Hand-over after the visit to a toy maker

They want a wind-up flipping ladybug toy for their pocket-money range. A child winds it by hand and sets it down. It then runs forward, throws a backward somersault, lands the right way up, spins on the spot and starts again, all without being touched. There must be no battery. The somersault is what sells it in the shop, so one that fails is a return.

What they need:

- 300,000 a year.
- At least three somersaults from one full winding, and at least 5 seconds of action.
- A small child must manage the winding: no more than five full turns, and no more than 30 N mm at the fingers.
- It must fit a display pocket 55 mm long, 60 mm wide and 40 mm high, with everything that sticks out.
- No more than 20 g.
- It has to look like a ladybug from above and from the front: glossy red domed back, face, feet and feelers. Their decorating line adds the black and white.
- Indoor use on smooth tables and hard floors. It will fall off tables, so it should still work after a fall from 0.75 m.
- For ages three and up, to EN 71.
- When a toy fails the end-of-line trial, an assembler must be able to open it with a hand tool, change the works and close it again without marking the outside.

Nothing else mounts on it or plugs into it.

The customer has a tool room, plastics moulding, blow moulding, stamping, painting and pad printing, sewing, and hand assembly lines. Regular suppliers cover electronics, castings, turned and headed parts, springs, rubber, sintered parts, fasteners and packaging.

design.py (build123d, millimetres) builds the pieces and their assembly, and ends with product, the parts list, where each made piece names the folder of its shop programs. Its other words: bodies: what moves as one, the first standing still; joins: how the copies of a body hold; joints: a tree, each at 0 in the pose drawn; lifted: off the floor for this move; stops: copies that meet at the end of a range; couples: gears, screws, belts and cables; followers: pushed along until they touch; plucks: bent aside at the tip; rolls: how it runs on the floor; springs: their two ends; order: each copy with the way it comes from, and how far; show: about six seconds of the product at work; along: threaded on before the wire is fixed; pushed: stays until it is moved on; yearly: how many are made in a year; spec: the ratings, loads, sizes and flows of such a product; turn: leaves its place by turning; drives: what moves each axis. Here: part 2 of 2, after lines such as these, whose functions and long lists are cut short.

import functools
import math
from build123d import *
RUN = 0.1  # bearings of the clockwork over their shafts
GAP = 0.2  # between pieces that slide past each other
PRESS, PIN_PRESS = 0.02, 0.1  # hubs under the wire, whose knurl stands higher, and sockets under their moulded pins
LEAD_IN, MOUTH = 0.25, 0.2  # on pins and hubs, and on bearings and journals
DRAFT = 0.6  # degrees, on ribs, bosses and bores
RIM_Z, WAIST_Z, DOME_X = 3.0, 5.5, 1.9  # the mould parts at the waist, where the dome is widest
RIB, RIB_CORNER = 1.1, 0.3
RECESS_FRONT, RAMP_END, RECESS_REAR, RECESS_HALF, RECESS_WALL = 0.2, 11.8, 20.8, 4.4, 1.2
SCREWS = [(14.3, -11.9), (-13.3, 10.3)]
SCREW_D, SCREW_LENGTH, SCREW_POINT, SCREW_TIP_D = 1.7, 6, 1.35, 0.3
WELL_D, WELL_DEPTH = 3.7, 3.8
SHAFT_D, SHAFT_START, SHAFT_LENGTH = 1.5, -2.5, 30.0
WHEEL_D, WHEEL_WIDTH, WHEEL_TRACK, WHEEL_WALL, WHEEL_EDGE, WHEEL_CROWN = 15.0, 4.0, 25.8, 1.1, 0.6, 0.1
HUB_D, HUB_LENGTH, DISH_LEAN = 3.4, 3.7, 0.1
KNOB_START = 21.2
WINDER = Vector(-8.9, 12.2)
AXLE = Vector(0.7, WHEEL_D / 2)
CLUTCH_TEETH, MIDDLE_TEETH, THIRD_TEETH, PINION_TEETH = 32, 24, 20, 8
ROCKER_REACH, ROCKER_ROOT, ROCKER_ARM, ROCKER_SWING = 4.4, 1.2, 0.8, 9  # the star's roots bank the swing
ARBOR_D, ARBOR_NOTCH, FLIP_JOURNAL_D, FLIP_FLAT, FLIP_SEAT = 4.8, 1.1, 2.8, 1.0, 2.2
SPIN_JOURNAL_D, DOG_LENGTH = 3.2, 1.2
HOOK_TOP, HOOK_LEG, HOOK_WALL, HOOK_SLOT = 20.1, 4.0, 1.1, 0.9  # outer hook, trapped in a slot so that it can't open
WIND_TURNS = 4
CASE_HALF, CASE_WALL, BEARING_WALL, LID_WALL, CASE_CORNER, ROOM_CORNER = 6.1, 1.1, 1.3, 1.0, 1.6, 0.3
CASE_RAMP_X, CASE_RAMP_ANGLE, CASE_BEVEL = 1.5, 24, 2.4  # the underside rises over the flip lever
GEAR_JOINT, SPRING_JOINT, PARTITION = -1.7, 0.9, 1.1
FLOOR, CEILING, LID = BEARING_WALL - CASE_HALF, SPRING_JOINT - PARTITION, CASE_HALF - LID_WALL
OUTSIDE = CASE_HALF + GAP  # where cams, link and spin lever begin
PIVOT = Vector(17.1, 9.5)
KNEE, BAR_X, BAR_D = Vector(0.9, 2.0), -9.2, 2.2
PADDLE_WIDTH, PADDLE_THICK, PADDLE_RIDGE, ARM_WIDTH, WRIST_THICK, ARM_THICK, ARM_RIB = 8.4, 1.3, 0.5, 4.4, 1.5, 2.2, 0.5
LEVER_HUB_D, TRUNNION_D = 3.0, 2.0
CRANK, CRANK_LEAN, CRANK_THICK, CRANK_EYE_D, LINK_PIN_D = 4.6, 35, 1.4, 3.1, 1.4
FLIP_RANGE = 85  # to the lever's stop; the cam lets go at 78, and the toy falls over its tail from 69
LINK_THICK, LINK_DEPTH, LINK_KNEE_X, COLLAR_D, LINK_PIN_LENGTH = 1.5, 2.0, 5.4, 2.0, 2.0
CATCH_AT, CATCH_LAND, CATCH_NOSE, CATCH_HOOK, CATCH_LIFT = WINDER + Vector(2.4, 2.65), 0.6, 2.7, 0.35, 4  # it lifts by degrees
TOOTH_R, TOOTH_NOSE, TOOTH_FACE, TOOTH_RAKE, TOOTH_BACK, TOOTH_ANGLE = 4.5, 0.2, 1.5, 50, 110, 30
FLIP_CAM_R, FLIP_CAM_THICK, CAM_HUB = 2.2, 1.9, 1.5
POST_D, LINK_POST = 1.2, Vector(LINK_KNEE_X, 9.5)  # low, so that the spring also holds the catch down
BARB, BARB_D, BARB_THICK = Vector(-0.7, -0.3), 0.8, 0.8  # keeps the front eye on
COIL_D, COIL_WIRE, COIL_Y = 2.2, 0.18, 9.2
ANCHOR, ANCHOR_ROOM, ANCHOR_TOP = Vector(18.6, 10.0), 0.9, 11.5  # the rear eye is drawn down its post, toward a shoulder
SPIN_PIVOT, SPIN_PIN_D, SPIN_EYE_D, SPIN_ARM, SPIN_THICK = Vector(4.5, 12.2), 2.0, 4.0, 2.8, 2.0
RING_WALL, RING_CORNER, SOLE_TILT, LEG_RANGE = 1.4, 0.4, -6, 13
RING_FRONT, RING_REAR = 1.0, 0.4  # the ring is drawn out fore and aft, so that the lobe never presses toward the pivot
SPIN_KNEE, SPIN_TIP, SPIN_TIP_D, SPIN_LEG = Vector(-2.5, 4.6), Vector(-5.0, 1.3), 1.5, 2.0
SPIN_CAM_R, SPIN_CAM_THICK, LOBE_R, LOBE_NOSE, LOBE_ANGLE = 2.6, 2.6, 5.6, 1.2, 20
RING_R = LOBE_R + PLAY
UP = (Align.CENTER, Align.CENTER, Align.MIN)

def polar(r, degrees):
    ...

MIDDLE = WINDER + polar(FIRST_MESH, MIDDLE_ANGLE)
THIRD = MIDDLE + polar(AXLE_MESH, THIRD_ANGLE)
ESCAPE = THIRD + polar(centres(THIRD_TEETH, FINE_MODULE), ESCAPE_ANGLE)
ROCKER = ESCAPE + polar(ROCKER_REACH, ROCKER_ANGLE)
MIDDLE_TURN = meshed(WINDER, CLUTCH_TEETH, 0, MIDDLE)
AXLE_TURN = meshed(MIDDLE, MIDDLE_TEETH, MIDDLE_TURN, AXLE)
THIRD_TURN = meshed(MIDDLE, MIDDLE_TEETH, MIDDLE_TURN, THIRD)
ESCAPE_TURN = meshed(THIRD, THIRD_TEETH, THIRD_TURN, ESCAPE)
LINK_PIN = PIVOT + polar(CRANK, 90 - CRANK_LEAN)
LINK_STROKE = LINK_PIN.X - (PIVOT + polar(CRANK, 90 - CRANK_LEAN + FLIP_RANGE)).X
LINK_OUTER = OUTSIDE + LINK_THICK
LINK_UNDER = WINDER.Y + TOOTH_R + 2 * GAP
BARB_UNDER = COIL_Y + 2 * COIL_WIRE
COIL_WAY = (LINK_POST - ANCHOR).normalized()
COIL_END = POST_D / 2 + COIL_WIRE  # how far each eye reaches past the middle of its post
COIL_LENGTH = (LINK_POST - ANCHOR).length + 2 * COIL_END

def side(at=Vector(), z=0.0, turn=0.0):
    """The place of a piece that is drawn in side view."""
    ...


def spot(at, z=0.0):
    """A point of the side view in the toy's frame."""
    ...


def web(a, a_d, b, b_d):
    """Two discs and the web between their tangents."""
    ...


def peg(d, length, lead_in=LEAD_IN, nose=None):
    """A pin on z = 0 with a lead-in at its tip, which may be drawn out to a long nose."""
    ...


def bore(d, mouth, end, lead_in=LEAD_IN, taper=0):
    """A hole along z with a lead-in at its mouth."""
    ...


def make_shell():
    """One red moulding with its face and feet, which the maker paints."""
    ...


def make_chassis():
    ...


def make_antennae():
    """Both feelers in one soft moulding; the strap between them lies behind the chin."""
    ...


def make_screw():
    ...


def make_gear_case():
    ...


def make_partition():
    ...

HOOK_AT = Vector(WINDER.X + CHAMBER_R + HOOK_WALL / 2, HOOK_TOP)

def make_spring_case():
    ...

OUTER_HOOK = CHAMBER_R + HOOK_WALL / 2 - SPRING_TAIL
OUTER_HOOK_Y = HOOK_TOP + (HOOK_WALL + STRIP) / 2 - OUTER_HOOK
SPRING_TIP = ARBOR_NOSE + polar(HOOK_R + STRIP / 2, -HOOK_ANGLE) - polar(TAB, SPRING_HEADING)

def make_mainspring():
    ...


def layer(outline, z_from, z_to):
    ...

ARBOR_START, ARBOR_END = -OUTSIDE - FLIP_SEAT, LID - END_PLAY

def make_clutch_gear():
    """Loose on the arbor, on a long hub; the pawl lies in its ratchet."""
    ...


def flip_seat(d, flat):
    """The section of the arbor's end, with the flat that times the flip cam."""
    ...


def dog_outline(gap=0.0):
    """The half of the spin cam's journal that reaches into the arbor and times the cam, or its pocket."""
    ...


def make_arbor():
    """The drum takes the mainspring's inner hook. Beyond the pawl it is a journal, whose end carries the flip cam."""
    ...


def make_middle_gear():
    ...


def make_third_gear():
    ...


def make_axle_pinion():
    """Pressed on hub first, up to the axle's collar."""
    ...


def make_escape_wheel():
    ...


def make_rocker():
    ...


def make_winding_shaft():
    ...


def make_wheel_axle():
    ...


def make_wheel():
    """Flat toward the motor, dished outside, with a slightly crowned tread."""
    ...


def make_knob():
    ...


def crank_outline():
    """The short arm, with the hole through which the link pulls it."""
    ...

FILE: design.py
def make_flip_lever():
    """Its origin is the pivot. Drawn in, the bar at its tip lies against the chassis and is the toy's front skid."""
    knee, hub = KNEE - PIVOT, RECESS_HALF - GAP
    wrist, under = knee - Vector(0.3, 0), polar(ARM_RIB, CASE_RAMP_ANGLE - 90)
    bar_low, bar_high = (Vector(BAR_X, z) - PIVOT for z in (BAR_D / 2, RIM_Z - BAR_D / 2))
    with BuildPart() as lever:
        with BuildSketch():
            add(web(bar_low, BAR_D, bar_high, BAR_D))
            with Locations((bar_low.X, knee.Y)):
                Rectangle(knee.X - bar_low.X, PADDLE_THICK, align=(Align.MIN, Align.CENTER))
        extrude(amount=PADDLE_WIDTH / 2, both=True, taper=DRAFT)
        with BuildSketch(Plane.YZ.offset(knee.X - GAP)):  # the paddle's underside is a shallow roof
            eave, half = knee.Y - PADDLE_THICK / 2 + 0.1, PADDLE_WIDTH / 2 - 0.1
            Polygon((eave, -half), (eave, half), (eave - 0.1 - PADDLE_RIDGE, 0), align=None)
        extrude(amount=bar_low.X - knee.X + GAP)
        extrude(web(wrist, WRIST_THICK, Vector(), ARM_THICK), amount=ARM_WIDTH / 2, both=True)
        extrude(web(wrist + under, WRIST_THICK, under / 2, ARM_THICK), amount=RIB / 2, both=True)  # rib under the arm
        with BuildSketch():
            Circle(LEVER_HUB_D / 2)
        extrude(amount=hub, both=True, taper=DRAFT)
        with Locations((0, 0, hub), Location((0, 0, -hub), (180, 0, 0))):
            add(peg(TRUNNION_D, GAP + RECESS_WALL))
        with BuildSketch(Plane.XY.offset(-hub)):
            add(crank_outline())
        extrude(amount=CRANK_THICK)
    return lever.part


def link_outline():
    """It hangs on the crank, and its nose is the catch: undercut behind, where the cam's tooth drags it, and ramped in
    front, where the tooth lifts it against the return spring during winding."""
    knee, top, nose = Vector(LINK_KNEE_X, LINK_UNDER + LINK_DEPTH / 2), LINK_UNDER + LINK_DEPTH, CATCH_AT.X - CATCH_NOSE
    with BuildSketch() as link:
        Polygon((knee.X, LINK_UNDER), (knee.X, top), (nose + LINK_DEPTH / 2, top), (nose, top - LINK_DEPTH / 2), (nose, LINK_UNDER), CATCH_AT - Vector(CATCH_LAND, 0), CATCH_AT, (CATCH_AT.X - CATCH_HOOK, LINK_UNDER), align=None)
        fillet(link.vertices().sort_by_distance((CATCH_AT.X - CATCH_HOOK, LINK_UNDER, 0))[0], RIB_CORNER)
        add(web(knee, LINK_DEPTH, LINK_PIN, COLLAR_D + 2 * GAP))
        add(web(knee - Vector(0, GAP), LINK_DEPTH - RUN, LINK_POST, POST_D))
    return link.sketch


def make_pull_link():
    with BuildPart() as link:
        with BuildSketch(Plane.XY.offset(-LINK_OUTER)):
            add(link_outline())
        extrude(amount=LINK_THICK)
        with Locations((LINK_PIN.X, LINK_PIN.Y, -OUTSIDE)):
            Cylinder(COLLAR_D / 2, OUTSIDE - RECESS_HALF, align=UP)
        with Locations((LINK_PIN.X, LINK_PIN.Y, -RECESS_HALF)):
            add(peg(LINK_PIN_D, LINK_PIN_LENGTH))
        with BuildSketch(Plane.XY.offset(-LINK_OUTER)):  # post of the return spring
            with Locations(LINK_POST):
                Circle(POST_D / 2)
        extrude(amount=LINK_OUTER - BARB_UNDER - BARB_THICK)
        with BuildSketch(Plane.XY.offset(-BARB_UNDER)):
            add(web(LINK_POST, BARB_D, LINK_POST + BARB, BARB_D))
        extrude(amount=-BARB_THICK)
    return link.part


def flip_cam_outline():
    """One hooked tooth with a long back."""
    nose = Vector(TOOTH_R - TOOTH_NOSE, 0)
    with BuildSketch() as cam:
        with BuildLine():
            edge, tip, heel = nose + polar(TOOTH_NOSE, 90 + TOOTH_RAKE), Vector(TOOTH_R, 0), polar(FLIP_CAM_R - 0.05, -TOOTH_BACK)
            Polyline(heel, (0, 0), edge + polar(TOOTH_FACE, 180 + TOOTH_RAKE), edge)
            ThreePointArc(edge, nose + polar(TOOTH_NOSE, 60), tip)
            TangentArc(tip, heel, tangent=(0, -1))
        make_face()
        Circle(FLIP_CAM_R)
    return cam.sketch


def make_flip_cam():
    """Pressed on the arbor's flat until the floor of its pocket stops it."""
    with BuildPart() as cam:
        add(layer(flip_cam_outline(), -OUTSIDE - FLIP_CAM_THICK, -OUTSIDE))
        with Locations((0, 0, ARBOR_START - CASE_WALL)):
            Cylinder(FLIP_CAM_R, FLIP_SEAT + CASE_WALL - FLIP_CAM_THICK, align=UP)
        with Locations(Rot(0, 0, -TOOTH_ANGLE)):
            add(layer(flip_seat(FLIP_JOURNAL_D - PIN_PRESS + PRESS, FLIP_FLAT), ARBOR_START, -OUTSIDE), mode=Mode.SUBTRACT)
    return cam.part


def spin_cam_outline():
    return web(Vector(), 2 * SPIN_CAM_R, Vector(LOBE_R - LOBE_NOSE, 0), 2 * LOBE_NOSE)


SPIN_CAM_END = OUTSIDE + SPIN_THICK + CAM_HUB


def make_spin_cam():
    """Its journal runs in the spring case and butts on the arbor; the wire is pressed through the cam into the arbor."""
    with BuildPart() as cam:
        add(layer(spin_cam_outline(), OUTSIDE, OUTSIDE + SPIN_CAM_THICK))
        with Locations((0, 0, OUTSIDE)):
            Cylinder(HUB_D / 2, SPIN_CAM_END - OUTSIDE, align=UP)
        with Locations((0, 0, ARBOR_END)):
            Cylinder(SPIN_JOURNAL_D / 2, OUTSIDE - ARBOR_END, align=UP)
        with Locations(Rot(0, 0, -LOBE_ANGLE)):
            add(layer(dog_outline(), ARBOR_END - DOG_LENGTH, ARBOR_END))
        chamfer(max(cam.edges().group_by(Axis.Z)[0], key=lambda edge: edge.length), LEAD_IN)
        add(bore(SHAFT_D - PRESS, SPIN_CAM_END, ARBOR_END - DOG_LENGTH), mode=Mode.SUBTRACT)
    return cam.part


def ring_with_sole(wall):
    """The ring's opening, or its outside that far from it."""
    with BuildSketch() as ring_outline:
        SlotCenterPoint(((RING_REAR - RING_FRONT) / 2, 0), (RING_REAR, 0), 2 * (RING_R + wall))
        with Locations((0, -SPIN_CAM_R - wall - GAP / 2)):
            Rectangle(3 * RING_R, RING_R, align=(Align.CENTER, Align.MAX), mode=Mode.SUBTRACT)
        fillet(ring_outline.vertices().group_by(Axis.Y)[0], wall + RING_CORNER)
    return Location(WINDER - SPIN_PIVOT, (0, 0, SOLE_TILT)) * ring_outline.sketch


def spin_lever_outline():
    """A ring round the cam: the lobe presses its flat sole down, and then lifts its round top and holds it up."""
    middle, knee = WINDER - SPIN_PIVOT, SPIN_KNEE - SPIN_PIVOT
    with BuildSketch() as lever:
        add(ring_with_sole(RING_WALL))
        add(web(middle + Vector(RING_R + RING_REAR, 0), SPIN_ARM, Vector(), SPIN_ARM))
        Circle(SPIN_EYE_D / 2)
        add(web(middle + Vector(RING_R, -SPIN_CAM_R), SPIN_ARM - GAP, knee, SPIN_LEG))
        add(web(knee, SPIN_LEG, SPIN_TIP - SPIN_PIVOT, SPIN_TIP_D))
        add(ring_with_sole(0), mode=Mode.SUBTRACT)
        Circle((SPIN_PIN_D + GAP) / 2, mode=Mode.SUBTRACT)
    return lever.sketch


def make_spin_lever():
    with BuildPart() as lever:
        extrude(spin_lever_outline(), amount=SPIN_THICK, dir=(0, 0, 1))
    return lever.part


def make_return_spring():
    with BuildPart() as spring:
        Cylinder(COIL_D / 2, COIL_LENGTH, align=UP)
        Cylinder(COIL_D / 2 - COIL_WIRE, COIL_LENGTH, align=UP, mode=Mode.SUBTRACT)
    return spring.part


COIL_FROM, COIL_TO = spot(ANCHOR - COIL_WAY * COIL_END, -COIL_Y), spot(LINK_POST + COIL_WAY * COIL_END, -COIL_Y)
SPRING_PLANE = (SPRING_JOINT + LID) / 2

if __name__ == "__main__":
    wheel, screw = make_wheel(), make_screw()
    assembly = Compound(children=[
        Location() * make_chassis(),  # Chassis-1
        Location() * make_shell(),  # Shell-1
        Location() * make_antennae(),  # Antennae-1
        *[Location((x, y, RIM_Z + WELL_DEPTH), (180, 0, 0)) * screw for x, y in SCREWS],  # Screw
        side() * make_gear_case(),  # Gear case-1
        side() * make_partition(),  # Partition-1
        side() * make_spring_case(),  # Spring case-1
        side(WINDER, SPRING_PLANE) * make_mainspring(),  # Mainspring-1
        side(WINDER, SHAFT_START) * make_winding_shaft(),  # Winding shaft-1
        side(WINDER) * make_arbor(),  # Arbor-1
        side(WINDER) * make_clutch_gear(),  # Clutch gear-1
        side(MIDDLE, 0, MIDDLE_TURN) * make_middle_gear(),  # Middle gear-1
        side(THIRD, 0, THIRD_TURN) * make_third_gear(),  # Third gear-1
        side(ESCAPE, 0, ESCAPE_TURN) * make_escape_wheel(),  # Escape wheel-1
        side(ROCKER) * make_rocker(),  # Rocker-1
        side(AXLE) * make_wheel_axle(),  # Wheel axle-1
        side(AXLE, 0, AXLE_TURN) * make_axle_pinion(),  # Axle pinion-1
        side(AXLE, WHEEL_TRACK / 2) * wheel,  # Wheel-1
        side(AXLE, -WHEEL_TRACK / 2) * Rot(180, 0, 0) * wheel,  # Wheel-2
        side(WINDER, KNOB_START) * make_knob(),  # Knob-1
        side(WINDER, 0, TOOTH_ANGLE) * make_flip_cam(),  # Flip cam-1
        side(WINDER, 0, LOBE_ANGLE) * make_spin_cam(),  # Spin cam-1
        side(SPIN_PIVOT, OUTSIDE) * make_spin_lever(),  # Spin lever-1
        side(PIVOT) * make_flip_lever(),  # Flip lever-1
        side() * make_pull_link(),  # Pull link-1
        Location(Plane(COIL_FROM, z_dir=spot(COIL_WAY))) * make_return_spring(),  # Return spring-1
    ])

ACROSS, KNOB_SIDE, FAR_SIDE, ABOVE = [0, -1, 0], [0, -1, 0], [0, 1, 0], [0, 0, 1]


def made(name, material, finish, **more):
    return name, {"folder": name.lower().replace(" ", "_"), "material": material, "finish": finish, **more}


def hinge(name, moves, at, z=0.0, on="frame", **more):
    return {"name": name, "type": "hinge", "on": on, "moves": moves, "at": spot(at, z), "axis": ACROSS, **more}


ACETAL, WHITE, BLACK = "acetal (POM)", "#f2efe6 plastic", "#161616 plastic"

product = {
    "name": "Wind-up flipping ladybug toy",
    "yearly": 300000,
    "pieces": dict([
        made("Shell", "ABS", "#e6201e plastic"),
        made("Chassis", "ABS", BLACK),
        made("Antennae", "TPE", "#9a7f5c plastic"),
        ("Screw", {"bought": f"TAPPING {SCREW_D}x{SCREW_LENGTH}"}),
        made("Gear case", "ABS", WHITE),
        made("Partition", "ABS", WHITE),
        made("Spring case", "ABS", WHITE),
        made("Mainspring", "stainless spring steel 301", "stainless steel", flexible=True),
        made("Winding shaft", "bolt steel 23MnB4", "nickel"),
        made("Arbor", "PA6", WHITE),
        made("Clutch gear", ACETAL, WHITE),
        made("Middle gear", "PA6", WHITE),
        made("Third gear", ACETAL, WHITE),
        made("Escape wheel", "PA6", WHITE),
        made("Rocker", "zinc", "zinc"),
        made("Wheel axle", "bolt steel 23MnB4", "nickel"),
        made("Axle pinion", ACETAL, WHITE),
        made("Wheel", "ABS", BLACK),
        made("Knob", "ABS", "white plastic"),
        made("Flip cam", "PA6", WHITE),
        made("Spin cam", "PA6", WHITE),
        made("Spin lever", ACETAL, WHITE),
        made("Flip lever", ACETAL, BLACK),
        made("Pull link", ACETAL, BLACK),
        made("Return spring", "stainless steel 304", "stainless steel"),
    ]),
    "bodies": {
        "frame": ["Chassis-1"],
        "clutch gear": ["Clutch gear-1"],
        "winder": ["Winding shaft-1", "Arbor-1", "Flip cam-1", "Spin cam-1", "Knob-1"],
        "middle gear": ["Middle gear-1"],
        "third gear": ["Third gear-1"],
        "escape wheel": ["Escape wheel-1"],
        "rocker": ["Rocker-1"],
        "axle": ["Wheel axle-1", "Axle pinion-1", "Wheel-1", "Wheel-2"],
        "flip lever": ["Flip lever-1"],
        "link": ["Pull link-1"],
        "spin lever": ["Spin lever-1"],
    },
    "joins": [
        *[[hub, "Winding shaft-1", "press"] for hub in ("Arbor-1", "Spin cam-1", "Knob-1")],
        ["Flip cam-1", "Arbor-1", "press"],
        *[[hub, "Wheel axle-1", "press"] for hub in ("Axle pinion-1", "Wheel-1", "Wheel-2")],
        ["Partition-1", "Gear case-1", "press"],
        ["Partition-1", "Spring case-1", "press"],
    ],
    "joints": [
        hinge("run", "clutch gear", WINDER, FLOOR),  # it stops when the mainspring has run down; no range
        # the ratchet has no end of its own: the range is the mainspring's, for one winding
        hinge("wind", "winder", WINDER, FLOOR, on="clutch gear", range=[-360 * WIND_TURNS, 0], holds_by=["Arbor-1", "Clutch gear-1"]),
        hinge("middle gear", "middle gear", MIDDLE),
        hinge("third gear", "third gear", THIRD),
        hinge("escape wheel", "escape wheel", ESCAPE),
        hinge("rocker", "rocker", ROCKER, range=[-ROCKER_SWING, ROCKER_SWING]),
        hinge("wheels", "axle", AXLE),
        # "lifted": both levers push on the floor and lift the toy themselves
        hinge("flip", "flip lever", PIVOT, range=[0, FLIP_RANGE], lifted=True),
        # the link's nose slides on the chassis's post; in winding it lifts about the crank's pin
        {"name": "pull", "type": "turn-slide", "on": "frame", "moves": "link", "at": spot(LINK_PIN, -OUTSIDE - LINK_THICK / 2), "axis": [-1, 0, 0], "about": ACROSS,
         "range": {"slide": [0, LINK_STROKE], "turn": [-CATCH_LIFT, 0]}, "lifted": True},
        hinge("leg", "spin lever", SPIN_PIVOT, OUTSIDE + 1, range=[0, LEG_RANGE], lifted=True),
    ],
    "stops": [
        {"joint": "flip", "at": 0, "between": ["Flip lever-1", "Chassis-1"]},
        {"joint": "flip", "at": FLIP_RANGE, "between": ["Flip lever-1", "Chassis-1"]},
    ],
    "couples": [
        {"follows": "middle gear", "drive": "run", "ratio": -CLUTCH_TEETH / PINION_TEETH, "between": ["Middle gear-1", "Clutch gear-1"]},
        {"follows": "wheels", "drive": "middle gear", "ratio": -MIDDLE_TEETH / PINION_TEETH, "between": ["Axle pinion-1", "Middle gear-1"]},
        {"follows": "third gear", "drive": "middle gear", "ratio": -MIDDLE_TEETH / PINION_TEETH, "between": ["Third gear-1", "Middle gear-1"]},
        {"follows": "escape wheel", "drive": "third gear", "ratio": -THIRD_TEETH / PINION_TEETH, "between": ["Escape wheel-1", "Third gear-1"]},
        {"follows": "flip", "drive": "pull.slide", "ratio": FLIP_RANGE / LINK_STROKE, "between": ["Flip lever-1", "Pull link-1"]},
    ],
    "followers": [
        {"joint": "rocker", "between": ["Rocker-1", "Escape wheel-1"], "pushed": True},
        # only while it runs down: in winding the catch rides over the tooth and the lever stays at rest
        {"joint": "pull.slide", "between": ["Pull link-1", "Flip cam-1"], "toward": -1},
        {"joint": "leg", "between": ["Spin lever-1", "Spin cam-1"], "pushed": True},
    ],
    # the mainspring, hooked on the spring case, turns the clutch gear through the arbor's pawl; no controller
    "drives": [{"joint": "run", "by": ["Spring case-1", "Clutch gear-1"], "rated": 0.011, "peak": 0.02, "speed": 200}],
    "plucks": [["Arbor-1", "Clutch gear-1"]],
    "springs": [
        {"copy": "Return spring-1", "from": ["frame", COIL_FROM], "to": ["link", COIL_TO]},
        {"copy": "Mainspring-1", "from": ["frame", spot(Vector(HOOK_AT.X + OUTER_HOOK, OUTER_HOOK_Y - HOOK_LEG), SPRING_PLANE)], "to": ["winder", spot(WINDER + SPRING_TIP, SPRING_PLANE)]},
    ],
    "rolls": {"along": [-1, 0, 0], "wheels": [["wheels", "Wheel-1"], ["wheels", "Wheel-2"]], "driven_by": "wheels"},
    "order": [
        {"group": "key", "steps": [{"put": ["Winding shaft-1"]}, {"put": ["Knob-1"], "from": KNOB_SIDE, "travel": 8}]},
        {"group": "axle", "steps": [{"put": ["Wheel axle-1"]}, {"put": ["Axle pinion-1"], "from": FAR_SIDE, "travel": 16}]},
        {"group": "motor", "steps": [  # the spring is loaded into its case and covered; the train then stands on the partition
            {"put": ["Spring case-1"]},
            *[{"put": [copy], "from": FAR_SIDE, "travel": 24} for copy in ("Mainspring-1", "Partition-1", "Arbor-1", "Clutch gear-1", "Escape wheel-1", "Rocker-1", "Third gear-1", "@axle", "Middle gear-1", "Gear case-1")],
            *[{"put": [copy], "from": KNOB_SIDE, "travel": 20} for copy in ("Spin lever-1", "Spin cam-1", "@key", "Wheel-1")],
            {"put": ["Flip cam-1", "Wheel-2"], "from": FAR_SIDE, "travel": 12},
        ]},
        {"put": ["Chassis-1"]},
        {"put": ["Flip lever-1"], "turn": {"at": spot(PIVOT), "axis": ACROSS, "angle": 65}, "from": ABOVE, "travel": 35},
        {"put": ["@motor"], "from": ABOVE, "travel": 20},
        {"put": ["Pull link-1"], "turn": {"at": spot(LINK_PIN), "axis": ACROSS, "angle": -20}, "path": [[0, 2.1, 0], [0, 0, 14]]},
        {"put": ["Return spring-1"], "from": ABOVE, "travel": 12},  # hooked over the barb, then stretched onto the post
        {"put": ["Antennae-1"], "from": ABOVE, "travel": 20},
        {"put": ["Shell-1"], "from": ABOVE, "travel": 22},
        {"put": ["Screw-1", "Screw-2"], "from": [0, 0, -1], "travel": 12},
    ],
    "show": [
        {"move": {"wind": -120}, "seconds": 0.7},
        {"move": {"run": 145}, "seconds": 1.2, "steady": True},  # runs
        {"move": {"run": 230}, "seconds": 1.3, "steady": True},  # the flip lever swings down, until the tooth slips off the catch
        {"move": {"run": 310}, "seconds": 0.8, "steady": True},  # the lever comes back
        {"move": {"run": 480}, "seconds": 2.3, "steady": True},  # sets the spin leg down, and runs on
    ],
    "spec": {
        "grams": 17.7,
        "size": [48, 52, None],
        "work": [{"drive": "run", "by": "spring", "out": "flip", "travel": 70, "newtons": 4.6, "rated": 11}],  # N mm
    },
}
